We treat vines under contract for wine estates that want to spray less fungicide. We need a driverless, four-wheeled vineyard robot that works along the rows at night and shines UV-C light on them against mildew.

1. Volume: 20 robots a year.
2. Vineyard: rows 2.5 m apart, vines up to 0.5 m thick, leaves from 0.7 to 1.7 m above the ground. One pass treats two sides of vines and reaches over their tops.
3. Treatment: at least 130 J/m² of UV-C on the leaves, and 3 hectares in a ten-hour night.
4. Endurance: 30 hours of treatment between visits to refill or recharge.
5. Transport: at most 1.8 m wide with the wheels straight, 2.8 m high and 3.3 m long, to suit our sheds and trailers. Under 1,000 kg dry.
6. Ground: wet grass, slopes of 12° along the row, and 80 mm ruts with all wheels still driving. Keep 120 mm of ground clearance, even over bumps.
7. Travel between blocks: at least 3.5 km/h.
8. Turning: within a circle 6 m across, measured over the outermost parts, without tearing the grass.
9. People: the lamps go out before anyone comes within 8 m. If the robot runs into someone at treating speed, it stops before it pushes with more than 300 N.
10. Weather: rain, dust, and wind up to 8 m/s while treating.
11. Daily care: refilling and coolant top-up without tools.
12. Build cost: €70,000 at this volume.
13. Maker: a small farm-machinery fabricator. It has no budget for moulds or dies made for one part, and two fitters assemble each robot.

# The design

**What the rows and the night ask**

1. **Load cases.** I take 900 kg dry, an estimate, plus 59 kg of fuel. On a 12° slope with a rolling resistance of 0.1, the robot needs 959 × 9.81 × (0.208 + 0.098) = 2.9 kN. On a 290 mm wheel radius that is 209 N m at each of four wheels. Dry, one wheel carries 900 × 9.81 / 4 = 2.2 kN, and I double that for fuel and shock.

2. **Between the rows, not over them.** A portal over one row, 1.8 m wide, has at most 0.65 m on each side of the vine for wheel, drive and steering. Engine, fuel and batteries would ride above the 1.7 m leaves, which is top-heavy on a slope. A low machine in one alley treats two facing sides per pass, which is the same output. Its tyres measure 1,620 mm across.

3. **Diesel-electric.** The lamps take 3.2 kW from the 48 V supply, the wheels about 0.5 kW and the controls 0.4 kW. Thirty hours at 4.1 kW is 123 kWh. That would be 26 packs of 4.8 kWh at 46 kg, or 1.2 tonnes. A 9 kW diesel with a 7 kW generator, two such packs and a 70-litre tank keeps the estimate at 900 kg, under the 1,000 allowed. The engine sits in front, the electrics behind and the tank between.

**Light on both sides and over the top**

4. **Two folding wings.** A fixed frame that reaches over the row can't pass a 1.8 m width. Each wing is a chain of four sections, three of 560 mm and a tip of 605 mm, hinged at x = 757 mm, z = 447 mm. With section leans of -32, 0, 40 and 87° from upright, the last window reaches 1.28 m from the centre line, just past the vine's middle. Its lamp face is 1.87 m up.

5. **Lamps.** Each section carries eight 42 W tubes, so there are 64, giving 704 W of UV-C. If two fifths leaves the windows, each side gets 141 W. At 1.5 km/h that is 338 J per metre, or about 150 J/m² over 2.29 m of chain.

6. **Electric actuators.** Hydraulics would add a pump and oil to leak on the vines. Self-locking 4 kN screws hold a wing without power. At about 15 kg a section, also an estimate, the horizontal tip needs 15 × 9.81 × 0.30 = 44 N m, and its actuator gives at least 88. The knee needs 124 N m in the working pose and gets at least 220. The fold carries the same 124 and gets at least 165.

7. **A torque bar in the flap.** The root actuator pushes the lowest section's rear rail, and the knee actuator pushes against its front rail. An estimated 375 N m therefore crosses between them. A 50 × 12 mm bar would twist about 18° over 520 mm; the 100 × 50 mm bar twists 0.15°. The other bars stay 50 × 12.

**Four corners that steer, drive and spring**

8. **Every wheel steers.** Skid steering tears grass. Front steering at 35° needs a circle of about 7.9 m. With both axles steering 35°, the turn's centre is 755 / tan 35° + 460 = 1.54 m from the centre line, and the bumper's corner sweeps a circle of 5.3 m.

9. **Wheel drive.** A 3.3 N m motor on an 80:1 right-angle gearbox gives about 250 N m, against the 209 needed. At 37 rpm the robot does 4 km/h. The motor stands above the hollow kingpin and drives down through it.

10. **Steering.** The wheel centre is 230 mm outside the kingpin, so rated traction pulls with 250 / 0.29 × 0.23 = 198 N m. The steering motor, through 17 and 59 teeth, gives 350. This offset is the price of putting the gearbox inboard of the hub.

11. **Sliding carriers.** Only 170 mm lies between chassis and kingpin. Wishbones that short would tilt 17° in 50 mm of travel. Each carrier slides ±50 mm on two 25 mm hardened rods instead. The wheel's moment is 2.2 kN × 0.358 m = 790 N m, or 2.8 kN on each ball bush. With the load doubled that is 5.6, against a rating of 6.7, and the moment bends the rod to about 320 MPa at the worst height.

12. **One bearing cartridge, used eight times.** Hub and kingpin share housing, spindle, taper bearings and nut. That makes 160 alike a year to one set of drawings, which the cost aim needs.

**Keeping people out of the light**

13. **Detection.** The wings hide the mast lidar's view to the sides. Four radars with 9 m range therefore look out under the canopy and put the lamps out.

14. **Bumpers.** Each is 1,622 mm wide, because one that ended 100 mm further in at each end would let a straight tyre hit someone first. It slides 90 mm on two shafts and trips within 5 mm. The springs start at about 120 N and end at about 275 N. I estimate stopping from 1.5 km/h in 47 mm on the level and 76 mm down 15°. The safety relay allows 4 km/h only while the radar ahead sees 1.5 m clear.

15. **Stop buttons.** Two are on the rear panel and one is on each side of the nose. With the rear ones alone, someone at the front would have only the bumper and the radio stop. The two on the nose are in series with the left one at the rear.

**Making 20 a year without moulds**

- Chassis: 40 × 40 × 3 mm S235 tube with 40 × 60 sills, sawn, jig-drilled, welded and coated. Tubes of one name share one drilling.
- Covers: 2 and 3 mm aluminium, laser-cut and folded. Moulded covers would need tools that 20 sets a year can't repay.
- Carriers and knuckles: laser-cut S235, welded first, then bored, so that weld distortion doesn't reach the bearing seats.
- Wing rails: 80 × 30 × 4 mm aluminium tube with the hinge fork milled from its own walls. Tongues are milled; bars are sawn and drilled.
- Housings, spindles and drive shafts: turned C45, ground where bearings or seals run. Steering gears are hobbed.
- Bought: engine, generator, radiator, motors, gearboxes, actuators, dampers, wheels, lamps, batteries, sensors and controls.

**Cables and hoses**

- Cables enter the electrics bay through glands.
- Wheel cables lie clamped along the top of each bay and end in free loops for the suspension's travel.
- Two bellows conduits cross each wing hinge, one with 230 V and one with 24 V circuits. Their cores slide inside.
- Fuel feed and return dip from the tank's top, so no hose joint on the tank lies below the fuel.

**Assembly and service**

1. Weld and coat the chassis; set its rivet nuts.
2. Fit tank, bulkheads, bay panels and bumper guides.
3. Lower in the radiator with its baffle, then engine and generator as one unit, then the electrics on two plates.
4. Fit nose, bumpers, lids, deck, mast and belly plates.
5. Slide in the closed battery boxes.
6. Build each corner on the bench, screw its rods between the chassis lugs, then add the wheel.
7. Pin on the wing sections from the root upward.

For daily care, the filler lies under a hatch with four hand knobs, and the coolant cap under a latched lid.

**Check against the brief**

- Volume: met in method; nothing needs a mould or a die of its own. The two fitters' hours per robot have to be worked out.
- Reach: met; windows run from 0.57 m up to 1.89 m, for leaves at 0.7 to 1.7, and past the vine's middle.
- Dose: about 150 J/m² estimated, to be tested. The lower lamps stand about 0.5 m from the leaves, so the dose will be uneven; its least value has to be worked out against the 130 asked, and the speed set by it.
- Area: 1.5 km/h × 2.5 m × 10 h = 3.75 ha before turns; 3 ha to be tested.
- Endurance: about 35 h estimated, to be tested.
- Size: met; about 1,622 wide, 2,497 high and 2,931 mm long with wings folded, against 1,800, 2,800 and 3,300.
- Mass: about 900 kg of the 1,000, to be added up piece by piece and weighed.
- Slope: met on torque, 250 against 209 N m; grip on wet grass to be tested.
- Ruts: met; with two diagonal wheels in 80 mm ruts, each spring pair moves about 40 of its 50 mm, or 1,050 N of 2.2 kN, so all four wheels stay loaded.
- Clearance: 140 mm fully compressed, less what the tyres squash. The 120 asked leaves them 20 mm, to be checked against their load tables before release, then tested.
- Travel speed: met, 4 km/h against 3.5 while the way ahead is clear.
- Turning: met, 5.3 m of the 6 with the wings folded; grass wear to be tested.
- People: missed at the sides, where a tyre at full lock stands about 90 mm outside the bumpers and only the radars guard. How to guard a tyre that steers out beyond them has to be worked out. Elsewhere the 9 m radar range must leave time to put the lamps out before 8 m, and the bumpers' push, about 275 N from the springs, leaves 25 N of the 300 for friction and the bumper's mass. Both are to be calculated, then tested.
- Wind, rain and dust: to be tested.
- Daily care: met, no tools needed, but the filler is a long reach, 0.8 m in from the tyres' outer faces and behind the edge of a wing; a spout that gets there must be chosen.
- Cost: not costed; a priced parts list is needed to judge the €70,000. Folded sheet, sawn tube and the shared cartridge serve it.

The model that follows still has unguarded steered tyres. They hold up its release, because people can be hurt until this is put right.

design.py (build123d, millimetres) builds the pieces and their assembly, and ends with product, the parts list, where each made piece names the folder of its shop programs. Its other words: bodies: what moves as one, the first standing still; joins: how the copies of a body hold; joints: a tree, each at 0 in the pose drawn; stops: copies that meet at the end of a range; loops: pins that close a linkage; couples: gears, screws, belts and cables; rolls: how it runs on the floor; springs: their two ends; cables: drawn only; order: each copy with the way it comes from, and how far; show: about six seconds of the product at work; along: threaded on before the wire is fixed; yearly: how many are made in a year; spec: the ratings, loads, sizes and flows of such a product; drives: what moves each axis; tools: tool points with their payload. Part 1 of 6:

FILE: design.py
"""Vineyard UV-C rover: four steered, driven and sprung wheels, and two folding wings of four lamp modules."""

import math

from build123d import *


UP, DOWN = (0, 0, 1), (0, 0, -1)
RIGHT, LEFT = (1, 0, 0), (-1, 0, 0)
BACK, FRONT = (0, 1, 0), (0, -1, 0)
BOTH = (-1, 1)
LOW = (Align.CENTER, Align.CENTER, Align.MIN)
HIGH = (Align.CENTER, Align.CENTER, Align.MAX)

# Threads and fasteners
PITCH = {3: 0.5, 4: 0.7, 5: 0.8, 6: 1, 8: 1.25, 10: 1.5, 12: 1.75, 16: 2}
CLEAR = {3: 3.4, 4: 4.5, 5: 5.5, 6: 6.6, 8: 9, 10: 11, 12: 13.5, 16: 17.5}
CAP_HEAD = {3: 5.5, 6: 10, 8: 13, 10: 16, 12: 18}
CAP_KEY = {3: 2.5, 6: 5, 8: 6, 10: 8, 12: 10}
BUTTON_HEAD = {4: 7.6, 5: 9.5, 6: 10.5, 8: 14, 10: 17.5}
BUTTON_KEY = {4: 2.5, 5: 3, 6: 4, 8: 5, 10: 6}
SPANNER = {4: 7, 8: 13, 12: 18, 16: 24}
HEX_HEAD = {8: 5.3, 12: 7.5}
LOCK_NUT = {4: (3.2, 5), 8: (6.8, 9.2), 12: (10.8, 14.4), 16: (14.8, 19.6)}  # height of the hexagon, and over all
WASHERS = {12: (13, 24, 2.5), 16: (17, 30, 3), 20: (21, 37, 3)}  # bore, outside, thickness
SINK, SINK_KEY = {5: 11.2, 8: 17.9, 10: 22.4}, {5: 3, 8: 5, 10: 6}
RIVET_HOLE, RIVET_SINK = {5: 7, 6: 9}, {5: 9, 6: 11}  # countersunk rivet nuts in the chassis tubes
CLINCH_HOLE, CLINCH_BODY, CLINCH_H = {4: 5.4, 5: 6.4, 8: 10.5}, {4: 7.9, 5: 8.7, 8: 12.7}, {4: 2, 5: 2, 8: 5.5}  # self-clinching nuts in sheet
STANDOFFS = {3: (4.2, 10), 4: (7.1, 10)}  # self-clinching: diameter, length
GLANDS = {16: (19, 25, 8, 8), 25: (30, 30, 9, 16)}  # cable glands: across flats, height, length of thread, grip
GLAND_NUTS, GLAND_HOLE, GLAND_PITCH = {16: (22, 5), 25: (32, 6)}, {16: 16.2, 25: 25.2}, 1.5
DOWEL_D, DOWEL_L = 8, 30

# Chassis
TUBE, TUBE_WALL, TUBE_R = 40, 3, 5
SILL_H = 60
HALF = 290  # half width over the chassis
INNER = HALF - TUBE
RAIL_X = HALF - TUBE / 2
SILL_Z, FLOOR_Z, TOP_Z, DECK_Z = 230, 290, 808, 930
END_Y = 1270
AXLE_Y, BAY = 755, 550  # each bay is centred on its axle
BAY_IN, BAY_OUT = AXLE_Y - BAY / 2, AXLE_Y + BAY / 2  # posts and cross members
BAY_END = BAY_OUT + TUBE / 2
NOSE_ANGLE = 52
NOSE_Z = TOP_Z - (END_Y - BAY_END) * math.tan(math.radians(NOSE_ANGLE))
NOSE_L = (END_Y - BAY_END) / math.cos(math.radians(NOSE_ANGLE))
TOWER_X = 150
BRIDGE_L, BRIDGE_T = 160, 8
BEARER_DY, BEARER_W, BEARER_T, BEARER_Z = 165, 60, 10, 260
MOUNT_X = 170  # engine mounts and shelf posts
LEDGE_W, LEDGE_T = 20, 8  # carries the roof's seal behind the tower posts

# Panels and the screws that hold them
SKIN, PLATE = 2, 3
PANEL_X = 278
BAY_PANEL_DY, BAY_PANEL_Z = 195, (279, 788)
BAY_PANEL_STEP, BAY_PANEL_SWING = 28, 35  # its ends lap the posts between the cross members, so it is swung in
TOP_SCREW_X, TOP_PANEL_DY = 266, (-230, -40, 40, 230)
TOP_PANEL_Y, ROOF_Y = BAY_IN + TUBE / 2 + 2, BAY_IN - 10
LID_HINGE_Y = 793
BULKHEAD_Z = (350, 720)
WALL_FOOT_Z = FLOOR_Z - 28  # the walls of the electrics bay lap its floor members
HIGH_PORT, MIDDLE_PORT_Z = (205, 640), 725  # cable and hose ways of the engine bay
LOW_GLANDS_X, LOW_GLANDS_Z = (145, 200), (365, 410, 452)  # orange and black wheel cables, batteries
HIGH_GLANDS_X, HIGH_GLANDS_Z = (188, 230), (590, 635, 680)
MAST_GLANDS_X, MAST_GLANDS_Z = (-54, -18, 18, 54), 735
PHASE_GLANDS, LID_GLAND, RADAR_GLAND = ((188, 680), (230, 680), (188, 725)), (-230, 680), (200, 497)
DRAIN_D, BAY_DRAINS = 20, tuple((x, AXLE_Y + y) for x in (-222, 222) for y in (-228, 228))  # in the floor's corners
PORT_D, CABLE_GROMMET, LEAD_HOLE, LIGHT_PORT, FRONT_LIGHT_PORT = 68, 40, 12, (0, 340), (-228, 490)
CLAMP_X, CLAMP_Y, CLAMP_Z = 246, TOP_PANEL_DY[2:], (17, 34)  # the wheel cables lie along the top of each bay
WHEEL_CABLE, STEER_CABLE = 16, 8
SLOT_W, SLOT_PITCH = 11, 16  # a finger doesn't pass
BELLY_Y = (500, 860, 1220)
NOSE_SILL_Y, NOSE_SILL_Z = (1070, 1210), 265
NOSE_SCREW_U, NOSE_SCREW_N = (90, 260), 26  # along the slope, and below its face
FRONT_PANEL_Z = (340, 480)
FRONT_HINGE_X, TOP_HINGE_X = 132, 225
HINGE_L, HINGE_LEAF, HINGE_R, HINGE_HOLES = 40, 24, 4, ((-12, 16), (12, 16))
TOP_HINGE_L, TOP_HINGE_T, TOP_HINGE_R, TOP_HINGE_HOLES = 50, 6, 6.5, ((-15, 15), (15, 15))
LID_LIP = 26
LID_L = NOSE_L - LID_LIP - 5
LATCH_X, LATCH_U, LATCH_HOLES = 215, NOSE_L - 85, (16, 40)
LATCH_HOOK, LATCH_PIVOT, LATCH_SWING = 68, (22, 15), 12
LATCH_SLOT, KEEPER_L, KEEPER_W, KEEPER_SCREW = (20, 6), 66, 18, 26
LID_SWITCH_U, LID_GAP = 200, 3  # a safety switch sees each lid of the engine bay
FRONT_LID_SWING, TOP_LID_SWING = 157.45, 95.2  # until they lie on the bumper and the hood
PULL_U, PULL_W, PULL_H = NOSE_L - 62, 80, 28
HANDLE_Y, HANDLE_SPAN, HANDLE_H = -1000, 94, 38
TRAY_W, TRAY_D, TRAY_H, TRAY_Z, TRAY_SCREW_X = 420, 48, 60, 405, 150
HOOD_Y, HOOD_L, HOOD_FOOT, HOOD_CROWN, HOOD_H, HOOD_TAIL_H, HOOD_SILL = -778, 272, 160, 68, 192, 95, 40
HOOD_SCREWS = tuple((x, y) for x in (-141, 141) for y in (-730, -550))
CLIP_Z, CLIP_SCREWS = 162, (14, 28)
CAMERA_Y, CAMERA_SCREW_X, LENS_X, LENS_Z, LENS_PORT = -751, 25, 60, 90, 36
DECK_X, DECK_L, DECK_SCREW_X, DECK_SCREW_Y = 152, 950, 142, (-450, -150, 150, 450)
HATCH_Y, HATCH_W, HATCH_L, KNOB_X, KNOB_DY = -265, 216, 330, 88, 140
TOWER_PANEL_L, TOWER_PANEL_H, TOWER_PANEL_Y = 860, 290, (-270, 0, 270)
TOWER_PORT, TOWER_SCREW_X = (-190, 865), 90
GUARD_Y, GUARD_X, GUARD_H, GUARD_W, GUARD_FOOT = 790, 200, 228, 60, 34
INVERTER_W, INVERTER_D, INVERTER_H = 380, 130, 215
ROOF_PORT, ROOF_GRIP, ROOF_FOOT = 36, 1.4, 3  # a grommet seals each gland in the roof, between the feet of inverter and blower
RADIO_ANTENNAS = ((-225, 950), (225, 950))  # for the computer's radios, and for the radio stop
INVERTER_SCREWS = tuple((x, GUARD_Y + y) for x in (-150, 150) for y in (-45, 45))
BLOWER_AT, BLOWER_SCREW_X, BLOWER_OUTLET = (-55, 610), 50, (-42, -44)
STOP_AT, ISOLATOR_AT, FAN_AT, OUTLET_AT = ((-190, 690), (190, 690)), (0, 690), (-110, 420), (110, 570)  # on the rear panel
NOSE_STOP_AT, STOP_PORT, STOP_GLAND = (-1072, 650), (-225, 650), (-230, 725)  # a stop button on each side of the nose; its lead's ways through the radiator baffle and the rear bulkhead
FAN_SIZE, FAN_SPAN, GRILLE_FOOT, ISOLATOR_SPAN = 120, 105, 3, 56
BEACON_AT, RADAR_PORT = (-110, 590), (60, 340)  # on the rear panel
STARTER_AT, STARTER_W, STARTER_H, STARTER_D = (-1110, 450), 182, 235, 68
CLEANER_AT, CLEANER_D, CLEANER_BAND_Z = (362, -1135), 130, 400

# Mast
MAST, MAST_NECK, MAST_WALL = 90, 70, 3
MAST_FOOT, MAST_FOOT_T, MAST_SCREW, MAST_BORE = 150, 8, 61, 50
MAST_SLEEVE, MAST_SLEEVE_WALL, MAST_SLEEVE_H = 100, 4, 120
MAST_SHOULDER_Z, SHOULDER_H, SHOULDER_TOP, MAST_HEAD_Z, MAST_PLATE_T = 1305, 70, 78, 1471, 5
LIDAR_D, LIDAR_H, LIDAR_SCREW_R, ANTENNA_D, ANTENNA_H = 135, 86, 54, 145, 25

# Bumpers
BUMPER_Y, BUMPER_T, BUMPER_Z, BUMPER_H, BUMPER_END_H = 1460, 3, 250, 163, 70
BUMPER_MID, BUMPER_WING, BUMPER_TIP, BUMPER_SWEEP = 492, 542, 62, 18  # together as wide as the tyres stand
BUMPER_LIP, BUMPER_LIP_ANGLE = 62, 48
BUMPER_HOLES = ((76, 90, 75), (179, 98, 60), (263, 110, 48), (338, 119, 34), (396, 124, 20))  # along, up, diameter
LIGHT_X, LIGHT_Z, LIGHT_W, LIGHT_H, LIGHT_BOLT = 142, 379, 136, 28, 26
BUMPER_STROKE, SHAFT_X, SHAFT_D = 90, 218, 20  # from 1.5 km/h the robot stops in 47 mm, or in 76 mm down 15 degrees of grass
GUIDE_W, GUIDE_FOOT, GUIDE_BODY, GUIDE_RISE, GUIDE_SPAN = 60, 14, 34, 21, 45  # linear ball bearing units, as long as a chassis tube is wide
SHAFT_Z = FLOOR_Z + GUIDE_RISE
BUMPER_GAP = BUMPER_Y - BUMPER_T - END_Y - WASHERS[SHAFT_D][2]
BUMPER_SPRING = dict(wire=2.5, outer=33, active_coils=16, free_length=255, fitted_length=BUMPER_GAP)
COLLAR_D, COLLAR_L = 36, 14
SWITCH_SPAN, SWITCH_Z, SWITCH_GAP = 28, 276, 2  # a switch under each collar sees it until the bumper has gone in 5 mm

# Four radars look out under the canopy, from below the chassis' ends and the battery boxes
RADAR_W, RADAR_L, RADAR_H, RADAR_SOCKET = 90, 70, 34, (16, 12)  # the sockets: to each side, and long
RADAR_SCREWS, RADAR_LEAD_Y = ((-22, -30), (-22, 30)), END_Y - 105

# Corners: x from the middle of the robot, y from the axle
AXLE_Z, KINGPIN_X, WHEEL_X = 290, 460, 690
TRAVEL, LOCK = 50, 35
TYRE_D, TYRE_W, LUG_H, LUGS, RIM_D, RIM_W, RIM_DISC = 580, 240, 25, 15, 305, 178, 6
WHEEL_PCD, WHEEL_BOLTS, PILOT_D = 114.3, 5, 60  # 5 x 114.3 wheel flange
ROD_X, ROD_Y, ROD_D, ROD_Z, ROD_THREAD = 323, 219, 25, 284, 30
GUIDE_BUSH, SCRAPER_W, GUIDE_SEAT, GUIDE_BORE = (25, 40, 58), 7, 66, 28  # a ball bush and its scraper at each end of a block
LUG_W, LUG_T, LUG_HOLE, UPPER_LUG_Z = 44, 12, 15.5, 778  # the wide holes let each rod take its place from the carrier
SHIM = (17, 24, 1)
BLOCK_X, BLOCK_W, BLOCK_T, BLOCK_Z, BLOCK_H, BLOCK_R = 298, 100, 50, 345, 215, 35
BLOCK_SCREWS, BLOCK_DOWELS = ((372, 393), (372, 450), (372, 485)), ((352, 393), (352, 495))
CARRIER_Y, CARRIER_END_T = ROD_Y - BLOCK_T / 2, 14
CARRIER_IN = CARRIER_Y - CARRIER_END_T
CARRIER_Z, CARRIER_T, CARRIER_X = 505, 12, (356, 400, 545)
CARRIER_NOSE, SKIRT_T, SKIRT_Z = 30, 4, 378
COVER_SCREW_X = (315, 385)
SHELF_Z, SHELF_T = 412, 8
DAMPER_X, EYE_L, DAMPER_LOW_Z, DAMPER_TOP_Z = 332, 42, 470, 788
DAMPER_Y = CARRIER_IN - EYE_L / 2
SPRING_Z, DAMPER_BODY_Z = 562, 660
WHEEL_SPRING = dict(wire=7, outer=68, active_coils=8, free_length=229, fitted_length=173)
MODULE, PINION_TEETH, SECTOR_TEETH, GEAR_W, BACKLASH = 3, 17, 59, 20, 0.15
SECTOR_HALF = 8  # teeth on each side of the middle one
STOP_BAR, STOP_R = 20, 74  # the sector's ends meet two blocks at full lock
STEER_X = KINGPIN_X - MODULE * (PINION_TEETH + SECTOR_TEETH) / 2
STEER_D, STEER_L, STEER_SPIGOT, STEER_PCD, STEER_SHAFT = 80, 200, 60, 70, 22  # size 80 planetary flange
PINION_HUB_D, PINION_L, END_WASHER, PINION_RECESS = 38, 36, (30, 5), 4
MOTOR_W, MOTOR_L, SPIGOT_D, MOTOR_PCD, MOTOR_SHAFT = 110, 108, 95, 130, 19  # size 110 servo flange
GEAR_RATIO, GEARBOX_D, GEARBOX_L, GEARBOX_TOP, OUTPUT_D = 80, 110, 115, 60, 32
KNUCKLE_T, KNUCKLE_Y, KNUCKLE_TAIL, KNUCKLE_DROP, GUSSET_T, KNUCKLE_BOSS_T = 12, 85, 76, 80, 8, 8

# Bearing cartridge, the same for hub and kingpin: z from the housing's mounting face
BEARING_D, BEARING_OD, BEARING_W, CUP_W = 50, 80, 20, 15.5  # taper roller bearing 32010
CUP_BACKS = (37, 57)
HOUSING_D, HOUSING_FLANGE, HOUSING_WAIST, HOUSING_L, HOUSING_PCD, HOUSING_CLOCK = 140, 24, 100, 88, 120, 22.5
SEAL_D, SEAL_W = 60, 8
SPINDLE_FLANGE_Z, CARTRIDGE_L, PILOT_L, SPINDLE_START, KEYED_END = 90, 105, 27, -2, 63
SPINDLE_BORE, RING_NUT_W, RING_NUT_INSERT, KINGPIN_SEAL_W = 40, 14, 3.5, 7
GEAR_Z = CARRIER_Z - CARTRIDGE_L - GEAR_W
KNUCKLE_Z = GEAR_Z - KNUCKLE_BOSS_T
DRIVE_SHAFT_Z, DRIVE_SHAFT_L, DRIVE_SHAFT_D, DRIVE_SPIGOT = 320, 80, 30, 36
COUPLING_L, STUB_D, STUB_L, STUB_FLAT = 48, 14, 14, 6
MOTOR_SLEEVE_L, DRIVE_SOCKET = 60, 34  # the motor's shaft has 3 mm of end float in it
KEY_B, KEY_L, KEY_SEAT, KEY_RISE = 6, 25, 3.5, 2.8  # DIN 6885 key 6 x 6
BIG_KEY_B, BIG_KEY_RISE = 10, 3.3  # DIN 6885 key 10 x 8

# Wings: each section has its lower hinge at the origin, z along it, x towards the vines
ROOT_X, ROOT_Z = 757, 447
SECTION, TIP = 560, 605
LEANS = (-46, 0, 15, 27)  # of the four sections, outward from upright
FOLDS = ((0, 25), (-26, 14), (-10, 50), (-12.69, 48))  # range of each hinge from there
RAIL_Y, RAIL_W, RAIL_T, RAIL_WALL, RAIL_START = 260, 80, 30, 4, 42
CHEEK_R, CHEEK_NECK, CHEEK_FILLET = 30, 36, 5.5
TONGUE_W, TONGUE_T, TONGUE_L, TONGUE_RECESS = 71.4, 21.4, 155, 1.4
TONGUE_SEAT = RAIL_W / 2 - RAIL_WALL  # it lies on the wall that its screws pass
TONGUE_SCREW_Z, TAIL_L, TAIL_W = (58, 84), 50, 9  # a tail meets the rail below just past straight
PIN_D, PIN_HEAD, PIN_HEAD_H, PIN_THREAD, PIN_KEY = 20, 30, 5, 25, 8
WING_BUSH_OD, WING_BUSH_L, WING_BUSH_FLANGE, WING_BUSH_T = 23, 21.5, 30, 1.5
BAR_W, BAR_T, BAR_DZ, BAR_SCREW = 50, 12, 155, 13
BAR_L = 2 * RAIL_Y + RAIL_T
TORQUE_BAR_W, TORQUE_BAR_T = 100, 50  # the flap's upper bar takes the wing's torque from the front rail to the root's actuator on the rear one
STUD_D, STUD_SHANK, STUD_COLLAR, STUD_STAND, ACTUATOR_EYE = 12, 16, 21, 20, 16
STUD_FLATS, STUD_FLAT_L = 18, 10
ACTUATOR_Y = RAIL_Y + RAIL_T / 2 + STUD_STAND + ACTUATOR_EYE / 2
ACTUATOR_D, ACTUATOR_ROD, ACTUATOR_CAP = 38, 20, 62
SHORT_ACTUATOR, LONG_ACTUATOR = (350, 230), (430, 345)  # case, rod
ROOT_STUD = (200, 470)
HEAD_STUDS = (None, (5, 210), (27, 385), (12, 400))  # where the case of each section's actuator hangs on it
ROD_STUDS = ((-10, 185), (25, 290), (27, 255), (27, 430))  # where its rod ends: on the flap, then on the section below
OUTRIGGER_T, OUTRIGGER_GAP, OUTRIGGER_X, OUTRIGGER_Z, OUTRIGGER_TOP, WEB_T, WEB_END = 6, 32, 175, 402, 468, 8, 700
OUTRIGGER_W, THRUST_T = OUTRIGGER_GAP + 2 * OUTRIGGER_T, 5

# Lamp module: x across, y along the section, z towards the vines
LAMP_W, LAMP_H, LAMP_D, LAMP_T, LAMP_LIP = 395, 445, 82, 1.5, 28
WINDOW_X, WINDOW_Y, WINDOW_W, WINDOW_H, WINDOW_R = 92, 8, 135, 340, 25
SIDE_SCREWS, END_SCREW_Y = tuple((x, y) for x in (-187, 187) for y in (-205, 0, 205)), 212
TRAY_SCREW, CONDUIT_X, CONDUIT_Z, CONDUIT_D = 162, 160, 40, 16
REFLECTOR_W, REFLECTOR_L, REFLECTOR_T, REFLECTOR_WALL, REFLECTOR_ANGLE = 110, 372, 0.5, 68, 79
TUBES, TUBE_PITCH, TUBE_Z, TUBE_D, TUBE_L, TUBE_START = 4, 30, 56, 15, 357, 188  # T5 tubes behind each window, with their own width between them
COMB_T, COMB_Y = 8, (16, -136)
TRAY_TOP = LAMP_D - STANDOFFS[4][1]
PANE_W, PANE_H, PANE_T = 360, 410, 4  # it floats between two gaskets, each squeezed by a quarter
GASKET_T, FACE_SKIRT, FACE_GAP = 3, 11, 0.5
LAMP_FAN, LAMP_FAN_T, LAMP_FAN_SPAN, LAMP_FAN_Z, GUARD_WIRE = 50, 15, 40, 34, 1.6  # blows up along each window's tubes
LAMP_VENT, LAMP_VENT_AT = 48, (110, 38)  # in each side wall
LAMP_DRAIN, LAMP_DRAIN_AT = 8, (182, 63)  # in the two corners that lie lowest when a module hangs over the row
TIE_BASE, TIE_BASE_H = 10, 4.5
EARTH_Y, EARTH_LUG_L, EARTH_LUG_T = -180, 18, 0.8
FEELER_Z, FEELER_SCREW, LEAD_AT = 48, 25, (178, 195)

# Power unit, tank and batteries
MOUNT_H, CRANK_Z, FLYWHEEL_Y, GENERATOR_D, GENERATOR_PCD = 30, 440, 130, 250, 280
ENGINE_FOOT_Z = BEARER_Z + BEARER_T + MOUNT_H
EXHAUST_AT, TAIL_HOLE = (-175, 660), 64
INLET_AT, INLET_D, INTAKE_HOSE = (108, 680), 38, 46
RADIATOR_SCREW_X, RADIATOR_BACK, RADIATOR_FAN_Z, SHROUD_D = 155, -TUBE / 2 - SKIN, 470, 290
COOLANT_PORTS, BLEED_PORT, BAFFLE_PORT = ((-75, 629), (-110, 312)), (-110, 639), (-210, 400)
HEADER_X, HEADER_Y, HEADER_Z, HEADER_CAP_H = (-225, -125), (-1005, -915), (705, 782), 20  # all of the header tank stands above the cylinder head
HEADER_SCREWS = tuple((sum(HEADER_X) / 2 + x, z) for x in (-28, 28) for z in (716, 748))
ENGINE_CONTROLLER, ENGINE_CONTROLLER_Z = (140, 60, 40), 635  # on the engine's bulkhead
BAFFLE_SCREW_X, BAFFLE_LAP_W, BAFFLE_TOP_Z = 150, 340, TOP_Z - 10  # the baffle laps the top member between the latches, and stays the radiator
BAFFLE_SCREWS = tuple((s * BAFFLE_SCREW_X, z) for s in BOTH for z in (310, 629))
BAFFLE_TOP_SCREWS = tuple((s * BAFFLE_SCREW_X, TOP_Z - TUBE / 2) for s in BOTH)
TANK_W, TANK_L, TANK_H, TANK_FOOT_T, TANK_SCREW_X = 240, 840, 360, 6, 162  # 70 litres
TANK_Z, FILLER_D, FILLER_L = FLOOR_Z + TANK_FOOT_T, 60, 70
FUEL_TUBE_D, FUEL_TUBE_HOLE = 8, 8.1
FUEL_TUBES, FUEL_TUBE_Z = ((50, 0), (-50, 0)), (TANK_Z + 8, TANK_Z + TANK_H + 20)  # feed and return dip from the top, so a broken hose can't drain the tank
TANK_BAFFLE_Y, TANK_BAFFLE_CORNER, SENDER_Y = 170, 30, -70  # between the baffles the feed stays covered down to 6 litres on 15 degrees; the sender warns at 12
BOX_X, BOX_W, BOX_L, BOX_H, BOX_LIP = 527, 460, 610, 168, 25
BATTERY_X, BATTERY_L, BATTERY_H = (-160, 200), 560, 150
BATTERY_RAIL_Y, BATTERY_RAIL = 210, (40, 10)
BATTERY_SCREW_X, BOX_SCREW_Y, BOX_SCREW_Z, BOX_PORT, PACK_HOLE, KEY_HOLE = 145, 150, 154, (22, 110), 10, 16
BOX_HANDLE, BOX_SLIDE = (214, 120), 190  # a pack draws out so far, between two guides, and meets stop screws at both ends
BOX_GUIDE_L, BOX_GUIDE_T, BOX_GUIDE_H, BOX_TAB = 444, 5, 12, (20, 30)
BOX_STOP_X = BOX_X - BOX_GUIDE_L / 2 + BOX_TAB[0] + BOX_SLIDE + CAP_HEAD[6] / 2
BOX_HOME_X = BOX_X - BOX_GUIDE_L / 2 - CAP_HEAD[6] / 2

# Electrics in the rear bay, from its middle
SHELF_W, SHELF_L, SHELF_POST = 400, 480, 200
DRIVE_SIZE, DRIVES_AT = (140, 130, 60), tuple((x, y) for y in (-128, 36) for x in (-78, 78))
BRANCH_BOX = (300, 60, 40), (0, 165)  # behind the drives
SHELF_UNITS = {  # width, length, height; place
    "Navigation computer": ((140, 100, 55), (-80, -165)),
    "Actuator driver": ((132, 70, 35), (-134, -45)),
    "Wing converter": ((132, 70, 90), (0, -45)),
    "Converter": ((132, 70, 42), (134, -45)),
    "Charger": ((140, 90, 70), (-80, 70)),
    "Fuse box": ((140, 60, 40), (66, 55)),
    "Contactor": ((72, 60, 70), (46, 165)),
    "Radio stop": ((60, 60, 40), (169, 55)),
    "Safety relay": ((164, 45, 60), (-76, 185)),
}
SECOND_CONTACTOR = SHELF_UNITS["Contactor"][0], (122, 165)
UNIT_EAR, POWER_PITCH, SIGNAL_PITCH = 8, 16, 10
BOARD_W, BOARD_L, BOARD_T, BOARD_AT = 140, 100, 1.6, (80, -165)
BOARD_PLUGS = {"supply": (-50, 38), "bus in": (-26, 38), "stop": (0, 38), "engine": (26, 38), "lamps": (50, 38), "bus out": (-48, -38), "front lights": (-26, -38), "rear lights": (-3, -38), "fan": (20, -38), "beacon": (43, -38)}
BOARD_HOLES = tuple((x, y) for x in (-65, 65) for y in (-45, 45))


def sin(degrees):
    return math.sin(math.radians(degrees))


def cos(degrees):
    return math.cos(math.radians(degrees))


def tan(degrees):
    return math.tan(math.radians(degrees))


def ring_of(pcd, count, start=0):
    return [(pcd / 2 * cos(start + 360 * k / count), pcd / 2 * sin(start + 360 * k / count)) for k in range(count)]


def at(x=0, y=0, z=0, up=UP, along=None):
    """A place whose own z points up and whose own x points along."""
    return Plane((x, y, z), x_dir=along or (BACK if abs(up[0]) > 0.9 else RIGHT), z_dir=up).location


# Features that many pieces share


def holes(d, depth, *places):
    """Holes that go in from each place, against its z."""
    with Locations(*places):
        Cylinder(d / 2, depth, align=HIGH, mode=Mode.SUBTRACT)


def tapped(d, depth, *places):
    """Blind threads, each drilled three pitches deeper."""
    holes(d, depth, *places)
    holes(round(d - PITCH[d] + 0.01, 1), depth + 3 * PITCH[d], *places)


def disc(d, z0, z1, mode=Mode.ADD):
    with Locations((0, 0, z0)):
        Cylinder(d / 2, z1 - z0, align=LOW, mode=mode)


def rod(d, length, place, mode=Mode.ADD):
    with Locations(place):
        Cylinder(d / 2, length, align=LOW, mode=mode)


def block(x, y, z, r=0, mode=Mode.ADD):
    """A block between pairs of x, y and z, with upright edges of radius r."""
    with BuildSketch(Plane.XY.offset(z[0])) as plan:
        with Locations((sum(x) / 2, sum(y) / 2)):
            RectangleRounded(x[1] - x[0], y[1] - y[0], r) if r else Rectangle(x[1] - x[0], y[1] - y[0])
    extrude(plan.sketch, z[1] - z[0], dir=UP, mode=mode)


def span(size):
    return -size / 2, size / 2


def turned(*profile, mode=Mode.ADD):
    """Revolves a closed profile of (diameter, z) about z."""
    with BuildSketch(Plane.XZ) as half:
        Polygon(*[(d / 2, z) for d, z in profile], align=None)
    revolve(half.sketch, Axis.Z, mode=mode)


def hexagon(flats, z0, z1, mode=Mode.ADD):
    with BuildSketch(Plane.XY.offset(z0)) as plan:
        RegularPolygon(flats / 2, 6, major_radius=False)
    extrude(plan.sketch, z1 - z0, mode=mode)


def bend(sheet, edge, way, width, angle, t, r=None):
    """A bend from the sheet whose underside is the plane sheet. edge is the middle of the bend's start, way its outward direction in degrees.
    Returns the plane of the wall that follows: x along the bend, y away from it."""
    r = r or t
    centre = t + r if angle > 0 else -r
    start = sheet.location * Pos(*edge) * Rot(0, 0, way - 90)
    with BuildSketch(Plane(start * Pos(0, 0, t / 2) * Rot(90, 0, 0))) as section:
        Rectangle(width, t)
    line = Plane(start * Pos(0, 0, centre))
    revolve(section.sketch, Axis(line.origin, line.x_dir * math.copysign(1, angle)), abs(angle))
    return Plane(start * Pos(0, 0, centre) * Rot(angle, 0, 0) * Pos(0, 0, -centre))


def fold(sheet, edge, way, width, angle, wall, t, r=None):
    """A bend and its wall; wall is the flat length after the bend, or the corners of its outline."""
    plane = bend(sheet, edge, way, width, angle, t, r)
    with BuildSketch(plane) as outline:
        Polygon(*(wall if isinstance(wall, list) else oblong(width, wall)), align=None)
    extrude(outline.sketch, t, dir=plane.z_dir)
    return plane


def pan(w, l, h, t, lip=0):
    """An open box, w by l by h outside, its corners closed to a seam. With lip, the walls at both ends of x are turned in."""
    flat_w, flat_l, reach = w - 4 * t, l - 4 * t, t - 0.2
    block(span(flat_w), span(flat_l), (0, t))
    for way in BOTH:
        high = h - (4 if lip else 2) * t
        side = fold(Plane.XY, (way * flat_w / 2, 0), 90 - 90 * way, flat_l, 90, oblong(flat_l + 2 * reach, high), t)
        if lip:
            fold(side, (0, high), 90, flat_l + 2 * reach, 90, lip - 2 * t, t)
        fold(Plane.XY, (0, way * flat_l / 2), 90 * way, flat_w, 90, oblong(flat_w + 2 * t, h - 2 * t), t)


def oblong(width, length):
    return [(-width / 2, 0), (width / 2, 0), (width / 2, length), (-width / 2, length)]


def frame_tube(length, w=TUBE, h=TUBE, start=0, end=0, wall=TUBE_WALL, corner=TUBE_R):
    """Rectangular tube along z, centred, w along x, with mitres that rise along x."""
    with BuildSketch() as section:
        RectangleRounded(w, h, corner)
        RectangleRounded(w - 2 * wall, h - 2 * wall, corner - wall, mode=Mode.SUBTRACT)
    extrude(section.sketch, length / 2 + w, both=True)
    split(bisect_by=Plane((0, 0, -length / 2), z_dir=(-sin(start), 0, cos(start))), keep=Keep.TOP)
    split(bisect_by=Plane((0, 0, length / 2), z_dir=(-sin(end), 0, cos(end))), keep=Keep.BOTTOM)


def on_wall(face, spots, size=TUBE):
    """Places on one wall of a tube that is size across there; spots are (along, across)."""
    return [at(face[0] * size / 2, across, along, face) if face[0] else at(across, face[1] * size / 2, along, face) for along, across in spots]


def wall_holes(d, face, spots, size=TUBE):
    holes(d, TUBE_WALL + 1, *on_wall(face, spots, size))


def gear_teeth(teeth, count):
    """The outline of count involute teeth, even about x; a part of a wheel ends in the middle of a gap."""
    pitch = MODULE * teeth / 2
    base, tip, root = pitch * cos(20), pitch + MODULE, pitch - 1.25 * MODULE

    def half(r):
        turn = math.acos(min(base / r, 1))
        return math.degrees((math.pi * MODULE / 2 - BACKLASH) / (2 * pitch) + tan(20) - math.radians(20) - math.tan(turn) + turn)

    def point(r, angle):
        return r * cos(angle), r * sin(angle)

    low, step = max(base, root + 1), 360 / teeth
    radii = [low + (tip - low) * k / 4 for k in range(5)]
    foot = half(low) + math.degrees(0.7 / root)
    with BuildLine() as outline:
        for k in range(count):
            mid = (k - (count - 1) / 2) * step
            for way in BOTH:
                Line(point(root, mid + way * step / 2), point(root, mid + way * foot))
                Polyline(point(root, mid + way * foot), point(root + 0.9, mid + way * half(low)), point(low, mid + way * half(low)))
                Spline(*[point(r, mid + way * half(r)) for r in radii])
            ThreePointArc(point(tip, mid - half(tip)), point(tip, mid), point(tip, mid + half(tip)))
        if count < teeth:
            Polyline(point(root, -count * step / 2), (0, 0), point(root, count * step / 2))
    return Face(Wire(outline.edges()))


# Chassis

SILL_MIDDLE = SILL_Z + SILL_H / 2
POST_L = TOP_Z - TUBE / 2 - FLOOR_Z
SLOPE_ENDS = (TUBE / 2 * tan(90 - NOSE_ANGLE), NOSE_L - TUBE / 2 * tan(NOSE_ANGLE))
GUIDE_SCREWS_X = [s * SHAFT_X + k * GUIDE_SPAN / 2 for s in BOTH for k in BOTH]
SWITCH_TOP, SWITCH_L = SHAFT_Z - COLLAR_D / 2 - SWITCH_GAP - SWITCH_Z, 12
LID_SWITCH_DROP = SWITCH_TOP + LID_GAP
NUT_SEATS = {  # for rivet nuts, by tube and thread. All tubes of one name are drilled alike, and the spare holes vent them
    "Sill": {5: [*on_wall(FRONT, [(s * y, 0) for s in BOTH for y in BELLY_Y], SILL_H),
                 *on_wall(LEFT, [(s * AXLE_Y + k * BAY_PANEL_DY, BAY_PANEL_Z[0] - SILL_MIDDLE) for s in BOTH for k in BOTH]),
                 *on_wall(RIGHT, [(s * y, NOSE_SILL_Z - SILL_MIDDLE) for s in BOTH for y in NOSE_SILL_Y])]},
    "End member": {6: on_wall(BACK, [(x, 0) for x in GUIDE_SCREWS_X], SILL_H)},
    "Floor member": {5: on_wall(RIGHT, [(s * SHAFT_X + k * SWITCH_SPAN / 2, SWITCH_Z - SILL_MIDDLE) for s in BOTH for k in BOTH]),
                     6: on_wall(BACK, [(x, 0) for x in (*GUIDE_SCREWS_X, -RADIATOR_SCREW_X, RADIATOR_SCREW_X)], SILL_H)},
    "Box bearer": {6: on_wall(RIGHT, [(s * x, 0) for s in BOTH for x in (BOX_HOME_X, BOX_STOP_X)])},
    "Middle member": {6: on_wall(BACK, [(s * TANK_SCREW_X, 0) for s in BOTH])},
    "Post": {5: on_wall(RIGHT, [(z - FLOOR_Z - POST_L / 2, 0) for z in BULKHEAD_Z])},
    "Top rail": {5: [*on_wall(RIGHT, [(y, RAIL_X - TOP_SCREW_X) for y in TOP_PANEL_DY]), *on_wall(BACK, [(s * BAY_PANEL_DY, 0) for s in BOTH])]},
    "Nose post": {5: on_wall(FRONT, [(z - (NOSE_Z + FLOOR_Z) / 2, 0) for z in FRONT_PANEL_Z])},
    "Nose slope": {5: [seat for face in (FRONT, BACK) for seat in on_wall(face, [(u - sum(SLOPE_ENDS) / 2, TUBE / 2 - NOSE_SCREW_N) for u in NOSE_SCREW_U])]
                   + on_wall(BACK, [(LID_SWITCH_U + s * SWITCH_SPAN / 2 - sum(SLOPE_ENDS) / 2, TUBE / 2 - LID_SWITCH_DROP) for s in BOTH])},
    "Top member": {5: [*on_wall(RIGHT, [(s * SWITCH_SPAN / 2, TUBE / 2 - LID_SWITCH_DROP) for s in BOTH]), *on_wall(LEFT, [(s * BAFFLE_SCREW_X, 0) for s in BOTH])]},
    "Tower member": {5: on_wall(LEFT, [(s * TOWER_SCREW_X, 0) for s in BOTH])},
    "Tower beam": {5: [*on_wall(RIGHT, [(y, TOWER_X - DECK_SCREW_X) for y in DECK_SCREW_Y]), *on_wall(LEFT, [(y, 0) for y in TOWER_PANEL_Y])]},
}


def nut_seats(tube):
    for d, places in NUT_SEATS[tube].items():
        with Locations(*places):
            CounterSinkHole(RIVET_HOLE[d] / 2, RIVET_SINK[d] / 2, TUBE_WALL + 1, 90)


def make_sill():
    with BuildPart() as sill:
        frame_tube(2 * END_Y - TUBE, h=SILL_H, start=-45, end=45)
        nut_seats("Sill")
    return sill.part


def make_end_member():
    with BuildPart() as member:
        frame_tube(2 * RAIL_X, h=SILL_H, start=-45, end=45)
        nut_seats("End member")
    return member.part


def make_floor_member():
    with BuildPart() as member:
        frame_tube(2 * INNER, h=SILL_H)
        nut_seats("Floor member")
    return member.part


def make_middle_member():
    with BuildPart() as member:
        frame_tube(2 * INNER, w=SILL_H)
        nut_seats("Middle member")
    return member.part


BOX_BEARER_L = 2 * BOX_X + BOX_W - 40


def make_box_bearer():
    with BuildPart() as bearer:
        frame_tube(BOX_BEARER_L)
        spots = [(s * BOX_X + k * BATTERY_SCREW_X, 0) for s in BOTH for k in BOTH]
        wall_holes(PACK_HOLE, BACK, spots)
        wall_holes(KEY_HOLE, FRONT, spots)  # the screws' heads pass the lower wall
        nut_seats("Box bearer")
    return bearer.part


def make_post():
    with BuildPart() as post:
        frame_tube(POST_L, end=45)
        nut_seats("Post")
    return post.part


def make_top_rail():
    with BuildPart() as rail:
        frame_tube(BAY, start=-45, end=45)
        nut_seats("Top rail")
    return rail.part


def make_top_member():
    with BuildPart() as member:
        frame_tube(2 * INNER)
        nut_seats("Top member")
    return member.part


def make_roof_ledge():
    with BuildPart() as ledge:
        block(span(2 * INNER), (0, LEDGE_W), (0, LEDGE_T))
    return ledge.part


def make_nose_post():
    with BuildPart() as post:
        frame_tube(NOSE_Z - FLOOR_Z)
        nut_seats("Nose post")
    return post.part


def make_nose_slope():
    with BuildPart() as slope:
        frame_tube(SLOPE_ENDS[1] - SLOPE_ENDS[0], start=NOSE_ANGLE - 90, end=NOSE_ANGLE)
        nut_seats("Nose slope")
    return slope.part


TOWER_POST_L = DECK_Z - TUBE / 2 - TOP_Z


def make_tower_post():
    with BuildPart() as post:
        frame_tube(TOWER_POST_L, end=45)
    return post.part


def make_tower_beam():
    with BuildPart() as beam:
        frame_tube(2 * BAY_IN, start=-45, end=45)
        nut_seats("Tower beam")
    return beam.part


def make_tower_member():
    with BuildPart() as member:
        frame_tube(2 * TOWER_X - TUBE)
        nut_seats("Tower member")
    return member.part


MAST_SCREWS = [(x * MAST_SCREW, y * MAST_SCREW) for x in BOTH for y in BOTH]


def make_mast_bridge():
    with BuildPart() as bridge:
        with BuildSketch():
            Rectangle(2 * TOWER_X - TUBE, BRIDGE_L)
            Circle(MAST_BORE / 2, mode=Mode.SUBTRACT)
            with Locations(*MAST_SCREWS):
                Circle(8 / 2, mode=Mode.SUBTRACT)
        extrude(amount=BRIDGE_T)
    return bridge.part


def make_bearer():
    with BuildPart() as bearer:
        with BuildSketch():
            Rectangle(2 * INNER, BEARER_W)
            with GridLocations(2 * MOUNT_X, 0, 2, 1):
                Circle(8 / 2, mode=Mode.SUBTRACT)
        extrude(amount=BEARER_T)
    return bearer.part


def make_rod_lug():
    with BuildPart() as lug:
        with BuildSketch():
            Circle(LUG_W / 2)
            Rectangle(ROD_X - HALF, LUG_W, align=(Align.MAX, Align.CENTER))
            Circle(LUG_HOLE / 2, mode=Mode.SUBTRACT)
        extrude(amount=LUG_T)
    return lug.part


BOSS_L = DAMPER_X - EYE_L / 2 - HALF
BOSS_PROFILE = [(27, 0), (28, 0.5), (28, BOSS_L - 0.5), (27, BOSS_L)]


def make_damper_boss():
    with BuildPart() as boss:
        turned((12, 0), *BOSS_PROFILE, (12, BOSS_L))
    return boss.part


def make_outrigger_plate():
    with BuildPart() as plate:
        with BuildSketch() as outline:
            Polygon((OUTRIGGER_X, FLOOR_Z), (HALF, FLOOR_Z), (HALF, OUTRIGGER_Z), (ROOT_X + CHEEK_R, OUTRIGGER_Z), (ROOT_X + CHEEK_R, ROOT_Z + CHEEK_R), (ROOT_X - CHEEK_R - 10, ROOT_Z + CHEEK_R),
                    (ROOT_X - CHEEK_R - 30, OUTRIGGER_TOP), (HALF, OUTRIGGER_TOP), (ROOT_STUD[0] + 25, ROOT_STUD[1] + 25), (OUTRIGGER_X, ROOT_STUD[1] + 25), align=None)
            fillet(outline.vertices().group_by(Axis.X)[-1].sort_by(Axis.Y)[-1], CHEEK_R)
            fillet(outline.vertices().group_by(Axis.X)[0].sort_by(Axis.Y)[-1], 20)
            with Locations((ROOT_X, ROOT_Z)):
                Circle(PIN_D / 2, mode=Mode.SUBTRACT)
            with Locations(ROOT_STUD):
                Circle(STUD_SHANK / 2, mode=Mode.SUBTRACT)
        extrude(amount=OUTRIGGER_T)
    return plate.part


def make_outrigger_web():
    with BuildPart() as web:
        block(span(WEB_END - HALF), span(OUTRIGGER_GAP), (0, WEB_T))
    return web.part


def solid_of(profile):
    return [(0, profile[0][1]), *profile, (0, profile[-1][1])]


# Panels. Upright ones are drawn with y up


def punched(d, spots):
    with Locations(*spots):
        Circle(d / 2, mode=Mode.SUBTRACT)


def panel(x, y, r=4):
    with Locations((sum(x) / 2, sum(y) / 2)):
        RectangleRounded(x[1] - x[0], y[1] - y[0], r)


def vent_slots(centre, count, pitch, length, width=SLOT_W):
    with Locations(centre), GridLocations(pitch, 0, count, 1):
        SlotOverall(length, width, rotation=90, mode=Mode.SUBTRACT)


BAY_PANEL_SCREWS = [(s * BAY_PANEL_DY, z) for s in BOTH for z in BAY_PANEL_Z]
BULKHEAD_SCREWS = [(s * RAIL_X, z) for s in BOTH for z in BULKHEAD_Z]
PORTS = [(s * HIGH_PORT[0], HIGH_PORT[1]) for s in BOTH]
BAY_GLANDS = {  # by thread: every cable enters the electrics bay through one of its own
    25: [*[(s * x, z) for s in BOTH for x in LOW_GLANDS_X for z in LOW_GLANDS_Z[::2]], *[(s * x, HIGH_GLANDS_Z[0]) for s in BOTH for x in HIGH_GLANDS_X], *PHASE_GLANDS],
    16: [*[(s * x, LOW_GLANDS_Z[1]) for s in BOTH for x in LOW_GLANDS_X], *[(s * x, HIGH_GLANDS_Z[1]) for s in BOTH for x in HIGH_GLANDS_X], (-HIGH_GLANDS_X[0], HIGH_GLANDS_Z[2]),
         *[(x, MAST_GLANDS_Z) for x in MAST_GLANDS_X], LID_GLAND, RADAR_GLAND, STOP_GLAND],
}


def unit_screws(size, place):
    return [(place[0] + s * (size[0] / 2 - 15), place[1] + s * (size[1] / 2 + UNIT_EAR)) for s in BOTH]


CONTROLLER_SCREWS = [(-x, z) for x, z in unit_screws(ENGINE_CONTROLLER, (0, ENGINE_CONTROLLER_Z))]


def make_bay_panel():
    """It laps sill, top rail and both posts."""
    with BuildPart() as side:
        with BuildSketch():
            panel(span(BAY - 2 * BAY_PANEL_STEP), (BAY_PANEL_Z[0] - 8, BAY_PANEL_Z[1] + 10), 1)
            panel(span(BAY), (FLOOR_Z + 0.5, TOP_Z - TUBE - 0.5))
            punched(CLEAR[5], BAY_PANEL_SCREWS)
        extrude(amount=SKIN)
    return side.part


def make_bulkhead():
    with BuildPart() as wall:
        with BuildSketch():
            panel(span(2 * PANEL_X + 4), (FLOOR_Z + 2, TOP_Z - TUBE + 10))
            punched(CLEAR[5], BULKHEAD_SCREWS)
            punched(PORT_D, PORTS)
            punched(CABLE_GROMMET, [(0, MIDDLE_PORT_Z)])
            punched(CLINCH_HOLE[5], CONTROLLER_SCREWS)
            for s in BOTH:
                vent_slots((s * 85, MIDDLE_PORT_Z), 4, 26, 70)
        extrude(amount=SKIN)
    return wall.part


def bay_wall():
    panel(span(2 * PANEL_X + 4), (FLOOR_Z + 1, TOP_Z - TUBE + 10))
    panel(span(2 * INNER - 4), (WALL_FOOT_Z, FLOOR_Z + 10))


def make_rear_bulkhead():
    with BuildPart() as wall:
        with BuildSketch():
            bay_wall()
            punched(CLEAR[5], BULKHEAD_SCREWS)
            for m, spots in BAY_GLANDS.items():
                punched(GLAND_HOLE[m], spots)
        extrude(amount=SKIN)
    return wall.part


def square_of(side, centre=(0, 0)):
    return [(centre[0] + x * side / 2, centre[1] + y * side / 2) for x in BOTH for y in BOTH]


def shaft_slots():
    """Open below, so that the sheet goes down over the bumper's shafts."""
    with Locations(*[(s * SHAFT_X, SHAFT_Z - FLOOR_Z / 2) for s in BOTH]):
        SlotCenterToCenter(FLOOR_Z, SHAFT_D + 4, rotation=90, mode=Mode.SUBTRACT)


FAN_SCREWS, OUTLET_SCREWS = square_of(FAN_SPAN, FAN_AT), square_of(FAN_SPAN, OUTLET_AT)
ISOLATOR_SCREWS = [(ISOLATOR_AT[0] + s * ISOLATOR_SPAN / 2, ISOLATOR_AT[1]) for s in BOTH]


def make_rear_panel():
    with BuildPart() as wall:
        with BuildSketch():
            bay_wall()
            shaft_slots()
            punched(CLEAR[5], BULKHEAD_SCREWS)
            punched(22.3, STOP_AT)  # 22 mm push button
            punched(30, [ISOLATOR_AT])
            punched(CLEAR[4], FAN_SCREWS + ISOLATOR_SCREWS)
            punched(CLINCH_HOLE[4], OUTLET_SCREWS)
            punched(GLAND_HOLE[16], [LIGHT_PORT, RADAR_PORT])
            punched(GLAND_HOLE[25], [BEACON_AT])
            for centre in (FAN_AT, OUTLET_AT):
                vent_slots(centre, 7, 13, 92, 9)
        extrude(amount=SKIN)
    return wall.part


def make_radiator_baffle():
    """Shuts the frame round the radiator's fan, so that it draws outside air only, and holds the radiator's top and the header tank."""
    with BuildPart() as baffle:
        with BuildSketch():
            panel(span(2 * INNER - 4), (FLOOR_Z + 1, TOP_Z - TUBE - 2))
            panel(span(BAFFLE_LAP_W), (RADIATOR_FAN_Z, BAFFLE_TOP_Z))
            shaft_slots()
            with Locations(*[(s * RADIATOR_SCREW_X, FLOOR_Z) for s in BOTH]):
                Rectangle(32, 10, mode=Mode.SUBTRACT)
            punched(SHROUD_D + 2, [(0, RADIATOR_FAN_Z)])
            punched(CLEAR[6], BAFFLE_SCREWS + HEADER_SCREWS)
            with Locations(*BAFFLE_TOP_SCREWS):  # the slots take up the welded frame's height
                SlotOverall(CLEAR[5] + 3, CLEAR[5], rotation=90, mode=Mode.SUBTRACT)
            punched(24, COOLANT_PORTS)
            punched(LEAD_HOLE, [BLEED_PORT, STOP_PORT])
            punched(INTAKE_HOSE + 8, [INLET_AT])
            punched(CABLE_GROMMET, [BAFFLE_PORT])
        extrude(amount=SKIN)
    return baffle.part


def on_slope(u, n=0):
    """y and z of the point u up the nose's slope and n out from it."""
    return -END_Y + u * cos(NOSE_ANGLE) - n * sin(NOSE_ANGLE), NOSE_Z + u * sin(NOSE_ANGLE) + n * cos(NOSE_ANGLE)


NOSE_SCREWS = [on_slope(u, -NOSE_SCREW_N) for u in NOSE_SCREW_U] + [(-y, NOSE_SILL_Z) for y in NOSE_SILL_Y]
STARTER_NUTS = [(x * (STARTER_H / 2 - 12), y * 42) for x in BOTH for y in BOTH]
STARTER_SCREWS = [(STARTER_AT[0] + y, STARTER_AT[1] + x) for x, y in STARTER_NUTS]
CLEANER_SCREWS = [(CLEANER_AT[1] + s * 35, CLEANER_BAND_Z) for s in BOTH]
STARTER_PORT = (STARTER_AT[0] + 25, STARTER_AT[1] - 60)
INTAKE_AT = (CLEANER_AT[1] + 45, 470)


def nose_panel(screws, d, port, port_d):
    with BuildPart() as side:
        with BuildSketch():
            margin, back, low = 13, -BAY_OUT + 16, SILL_Z + 20
            Polygon((on_slope(0, -margin)[0], low), (back, low), (back, TOP_Z - margin), on_slope(NOSE_L - margin * tan(NOSE_ANGLE / 2), -margin), on_slope(0, -margin), align=None)
            punched(CLEAR[5], NOSE_SCREWS)
            punched(d, screws)
            punched(port_d, [port])
            punched(22.3, [NOSE_STOP_AT])  # 22 mm push button
        extrude(amount=SKIN)
    return side.part


def make_left_nose_panel():
    return nose_panel(STARTER_SCREWS, CLEAR[4], STARTER_PORT, CABLE_GROMMET)


def make_right_nose_panel():
    return nose_panel(CLEANER_SCREWS, CLEAR[6], INTAKE_AT, INTAKE_HOSE + 6)


FRONT_PIN_Y = -END_Y - SKIN - HINGE_R
FRONT_PIN_Z = NOSE_Z + (SKIN + HINGE_R) * tan(45 - NOSE_ANGLE / 2)
FRONT_PIN_U = -(SKIN + HINGE_R) * tan(45 - NOSE_ANGLE / 2)
FRONT_SCREWS = [(s * RAIL_X, z) for s in BOTH for z in FRONT_PANEL_Z]

TRAY_SCREWS = [(s * TRAY_SCREW_X, TRAY_Z + 40) for s in BOTH]


def hinge_nuts(hinge_x, pin, way, spots=HINGE_HOLES):
    return [(s * hinge_x + x, pin + way * y) for s in BOTH for x, y in spots]


FRONT_PANEL_NUTS, FRONT_LID_NUTS = hinge_nuts(FRONT_HINGE_X, FRONT_PIN_Z, -1), hinge_nuts(FRONT_HINGE_X, FRONT_PIN_U, 1)
HOOD_PANEL_NUTS, TOP_LID_NUTS = (hinge_nuts(TOP_HINGE_X, -LID_HINGE_Y, way, TOP_HINGE_HOLES) for way in (1, -1))


def make_front_panel():
    with BuildPart() as wall:
        with BuildSketch():
            panel(span(2 * PANEL_X + 4), (SILL_Z + 20, NOSE_Z - 1))
            punched(CLEAR[5], FRONT_SCREWS)
            punched(CLEAR[4], TRAY_SCREWS)
            punched(CLINCH_HOLE[4], FRONT_PANEL_NUTS)
            punched(WASHERS[SHAFT_D][1] + 3, [(s * SHAFT_X, SHAFT_Z) for s in BOTH])
            punched(GLAND_HOLE[16], [FRONT_LIGHT_PORT])
            vent_slots((0, 347), 23, SLOT_PITCH, 100)  # cooling air
        extrude(amount=SKIN)
    return wall.part


LATCH_SCREWS = [(s * LATCH_X, LATCH_U + u) for s in BOTH for u in LATCH_HOLES]


def make_front_lid():
    with BuildPart() as lid:
        with BuildSketch():
            panel(span(2 * PANEL_X), (1.5, LID_L))
            punched(CLINCH_HOLE[4], FRONT_LID_NUTS)
            with Locations(*LATCH_SCREWS):  # the latches are set to their catches in these slots
                SlotOverall(CLEAR[4] + 3, CLEAR[4], rotation=90, mode=Mode.SUBTRACT)
            with Locations((0, PULL_U)):
                RectangleRounded(PULL_W, PULL_H, 4, mode=Mode.SUBTRACT)
        extrude(amount=SKIN)
    return lid.part


LIP_SLOT_Y = NOSE_L - LATCH_U - LATCH_HOOK - 2  # down the top lid's lip
LID_LIP_FACE = Pos(0, -BAY_END, -SKIN) * Rot(NOSE_ANGLE, 0, 0) * Pos(0, 0, SKIN) * Rot(0, 0, 180)  # its underside, y away from the bend
KEEPER_SCREWS = [(s * KEEPER_SCREW, 0) for s in BOTH]


def make_top_lid():
    with BuildPart() as lid:
        with BuildSketch():
            with Locations((0, -BAY_END)):
                Rectangle(2 * PANEL_X, BAY_END - LID_HINGE_Y - 1.5, align=(Align.CENTER, Align.MIN))
            punched(CLINCH_HOLE[5], TOP_LID_NUTS)
            punched(CLEAR[6], [(s * HANDLE_SPAN / 2, HANDLE_Y) for s in BOTH])
        extrude(amount=SKIN)
        lip = fold(Plane.XY, (0, -BAY_END), -90, 2 * PANEL_X, -NOSE_ANGLE, LID_LIP, SKIN)
        with BuildSketch(lip), Locations(*[(s * LATCH_X, LIP_SLOT_Y) for s in BOTH]):  # the latches hook in here
            SlotOverall(*LATCH_SLOT)
            with Locations(*KEEPER_SCREWS):
                Circle(CLEAR[4] / 2)
        extrude(amount=SKIN, mode=Mode.SUBTRACT)
    return lid.part


def make_latch_keeper():
    """Doubles the lip under a latch's slot; its own slot leaves room for the curve of the hook."""
    with BuildPart() as keeper:
        with BuildSketch():
            RectangleRounded(KEEPER_L, KEEPER_W, 3)
            with Locations((0, 1)):
                RectangleRounded(*[size + 3 for size in LATCH_SLOT], 2, mode=Mode.SUBTRACT)
            punched(4, KEEPER_SCREWS)
        extrude(amount=PLATE)
    return keeper.part


HOOD_PANEL_SCREWS = [(s * TOP_SCREW_X, y - AXLE_Y) for s in BOTH for y in CLAMP_Y]
REAR_TOP_SCREWS = [(s * TOP_SCREW_X, AXLE_Y + y) for s in BOTH for y in TOP_PANEL_DY]
CAMERA_SCREWS = [(s * CAMERA_SCREW_X, CAMERA_Y) for s in BOTH]
GUARD_SCREWS = [(s * (GUARD_X + GUARD_FOOT / 2 + 2), GUARD_Y + y) for s in BOTH for y in (-16, 16)]
BLOWER_SCREWS = [(BLOWER_AT[0] + s * BLOWER_SCREW_X, BLOWER_AT[1]) for s in BOTH]
INVERTER_PORTS, BLOWER_PORT = [(x, GUARD_Y + 30) for x in (-120, -60, 0, 60, 120)], (BLOWER_AT[0], BLOWER_AT[1] + 40)
AIR_PORT = (BLOWER_AT[0] + BLOWER_OUTLET[0], BLOWER_AT[1] + BLOWER_OUTLET[1])
BASE_GLAND, ROOF_EARTH = (28, 22), (-60, GUARD_Y + 100)  # the glands in the bases of inverter and blower, and the earth stud


def make_hood_panel():
    with BuildPart() as top:
        with BuildSketch():
            panel(span(2 * PANEL_X), (1.5 - LID_HINGE_Y, -TOP_PANEL_Y))
            punched(CLEAR[5], HOOD_PANEL_SCREWS + CAMERA_SCREWS)
            punched(CLEAR[4], HOOD_SCREWS)
            punched(14, [(0, CAMERA_Y)])
            punched(CLINCH_HOLE[5], HOOD_PANEL_NUTS)
        extrude(amount=SKIN)
    return top.part


def make_rear_top():
    """It lies on the frame all round, and on the ledge behind the tower posts. Like the bay's walls and floor, it is bedded on sealing tape"""
    with BuildPart() as top:
        with BuildSketch():
            panel(span(2 * PANEL_X), (ROOF_Y, BAY_END - 5))
            with Locations(*[(s * TOWER_X, BAY_IN) for s in BOTH]):
                RectangleRounded(TUBE + 8, TUBE + 8, 3, mode=Mode.SUBTRACT)
            punched(CLEAR[5], REAR_TOP_SCREWS)
            punched(CLEAR[6], list(INVERTER_SCREWS) + BLOWER_SCREWS)
            punched(CLINCH_HOLE[4], GUARD_SCREWS)
            punched(CABLE_GROMMET, [AIR_PORT])
            punched(ROOF_PORT, [*INVERTER_PORTS, BLOWER_PORT])
            punched(GLAND_HOLE[16], RADIO_ANTENNAS)
            punched(4, [ROOF_EARTH])
        extrude(amount=SKIN)
    return top.part


HOOD_LEAN = math.degrees(math.atan2(HOOD_FOOT - HOOD_CROWN, HOOD_H))
HOOD_FALL = math.degrees(math.atan2(HOOD_H - HOOD_TAIL_H, HOOD_L))
HOOD_ROOF = Plane((0, 0, HOOD_H), x_dir=LEFT, z_dir=(0, -sin(HOOD_FALL), -cos(HOOD_FALL)))  # its outer face, from the middle of the hood's front foot
CLIPS = [at(s * (HOOD_FOOT - CLIP_Z * tan(HOOD_LEAN)), 0, CLIP_Z, (s * cos(HOOD_LEAN), 0, sin(HOOD_LEAN)), BACK) for s in BOTH]


def make_hood():
    """Drawn on its roof: two leaning sides, each with a foot turned in."""
    tail = HOOD_FOOT - HOOD_TAIL_H * tan(HOOD_LEAN)
    angle = math.degrees(math.acos(sin(HOOD_LEAN) * cos(HOOD_FALL)))
    back, foot_back = 2 * SKIN * tan(angle / 2), 2 * SKIN * tan(45 + HOOD_LEAN / 2)
    front, rear = (HOOD_ROOF.to_local_coords(Vector(p)) for p in ((-HOOD_CROWN, 0, HOOD_H), (-tail, HOOD_L, HOOD_TAIL_H)))
    run = (rear - front).normalized()
    out = Vector(run.Y, -run.X)
    front, rear = front - out * back + run * 1.6, rear - out * back
    with BuildPart() as hood:
        with BuildSketch():
            Polygon((front.X, front.Y), (rear.X, rear.Y), (0, rear.Y), (0, front.Y), align=None)
        extrude(amount=SKIN)
        middle, width = (front + rear) / 2, (rear - front).length
        way = math.degrees(math.atan2(out.Y, out.X))
        side = bend(Plane.XY, (middle.X, middle.Y), way, width, angle, SKIN)
        heel, toe = (side.to_local_coords(HOOD_ROOF.to_local_coords(Vector(foot_back * sin(HOOD_LEAN) - HOOD_FOOT, y, foot_back * cos(HOOD_LEAN)))) for y in (HOOD_L, 0))
        with BuildSketch(side):
            Polygon((-width / 2, 0), (width / 2, 0), (toe.X, toe.Y), (heel.X, heel.Y), align=None)
        extrude(amount=SKIN)
        edge = toe - heel
        fold(side, ((toe.X + heel.X) / 2, (toe.Y + heel.Y) / 2), 90 + math.degrees(math.atan2(edge.Y, edge.X)), edge.length, 90 + HOOD_LEAN, 24, SKIN)
        holes(CLINCH_HOLE[4], SKIN, *[HOOD_ROOF.location.inverse() * at(x, y - HOOD_Y, SKIN) for x, y in HOOD_SCREWS if x < 0])
        holes(CLEAR[4], SKIN, *[HOOD_ROOF.location.inverse() * CLIPS[0] * Pos(y, 0) for y in CLIP_SCREWS])
        mirror(about=Plane.YZ)
    return hood.part


def hood_face(inset, low):
    wide = HOOD_FOOT - inset / cos(HOOD_LEAN)
    return [(s * (wide - z * tan(HOOD_LEAN)), z) for s, z in ((-1, low), (1, low), (1, HOOD_H - inset), (-1, HOOD_H - inset))]


def make_hood_front():
    with BuildPart() as front:
        with BuildSketch() as outline:
            Polygon(*hood_face(0, 0), align=None)
            Polygon(*hood_face(9, HOOD_SILL), align=None, mode=Mode.SUBTRACT)
            fillet(outline.vertices(), 3)
        extrude(amount=SKIN)
    return front.part


def make_hood_window():
    with BuildPart() as window:
        with BuildSketch() as outline:
            Polygon(*hood_face(4, HOOD_SILL - 8), align=None)
            fillet(outline.vertices(), 4)
            punched(LENS_PORT, [(s * LENS_X, LENS_Z) for s in BOTH])  # the lenses look out here
        extrude(amount=PLATE)
    return window.part


def make_front_tray():
    with BuildPart() as tray:
        pan(TRAY_W, TRAY_D, TRAY_H, SKIN)
        holes(CLINCH_HOLE[4], SKIN, *[at(x, TRAY_D / 2, z - TRAY_Z, BACK) for x, z in TRAY_SCREWS])
        holes(14, SKIN, *[at(s * 180, 0, SKIN) for s in BOTH])  # drains and cable ways
    return tray.part
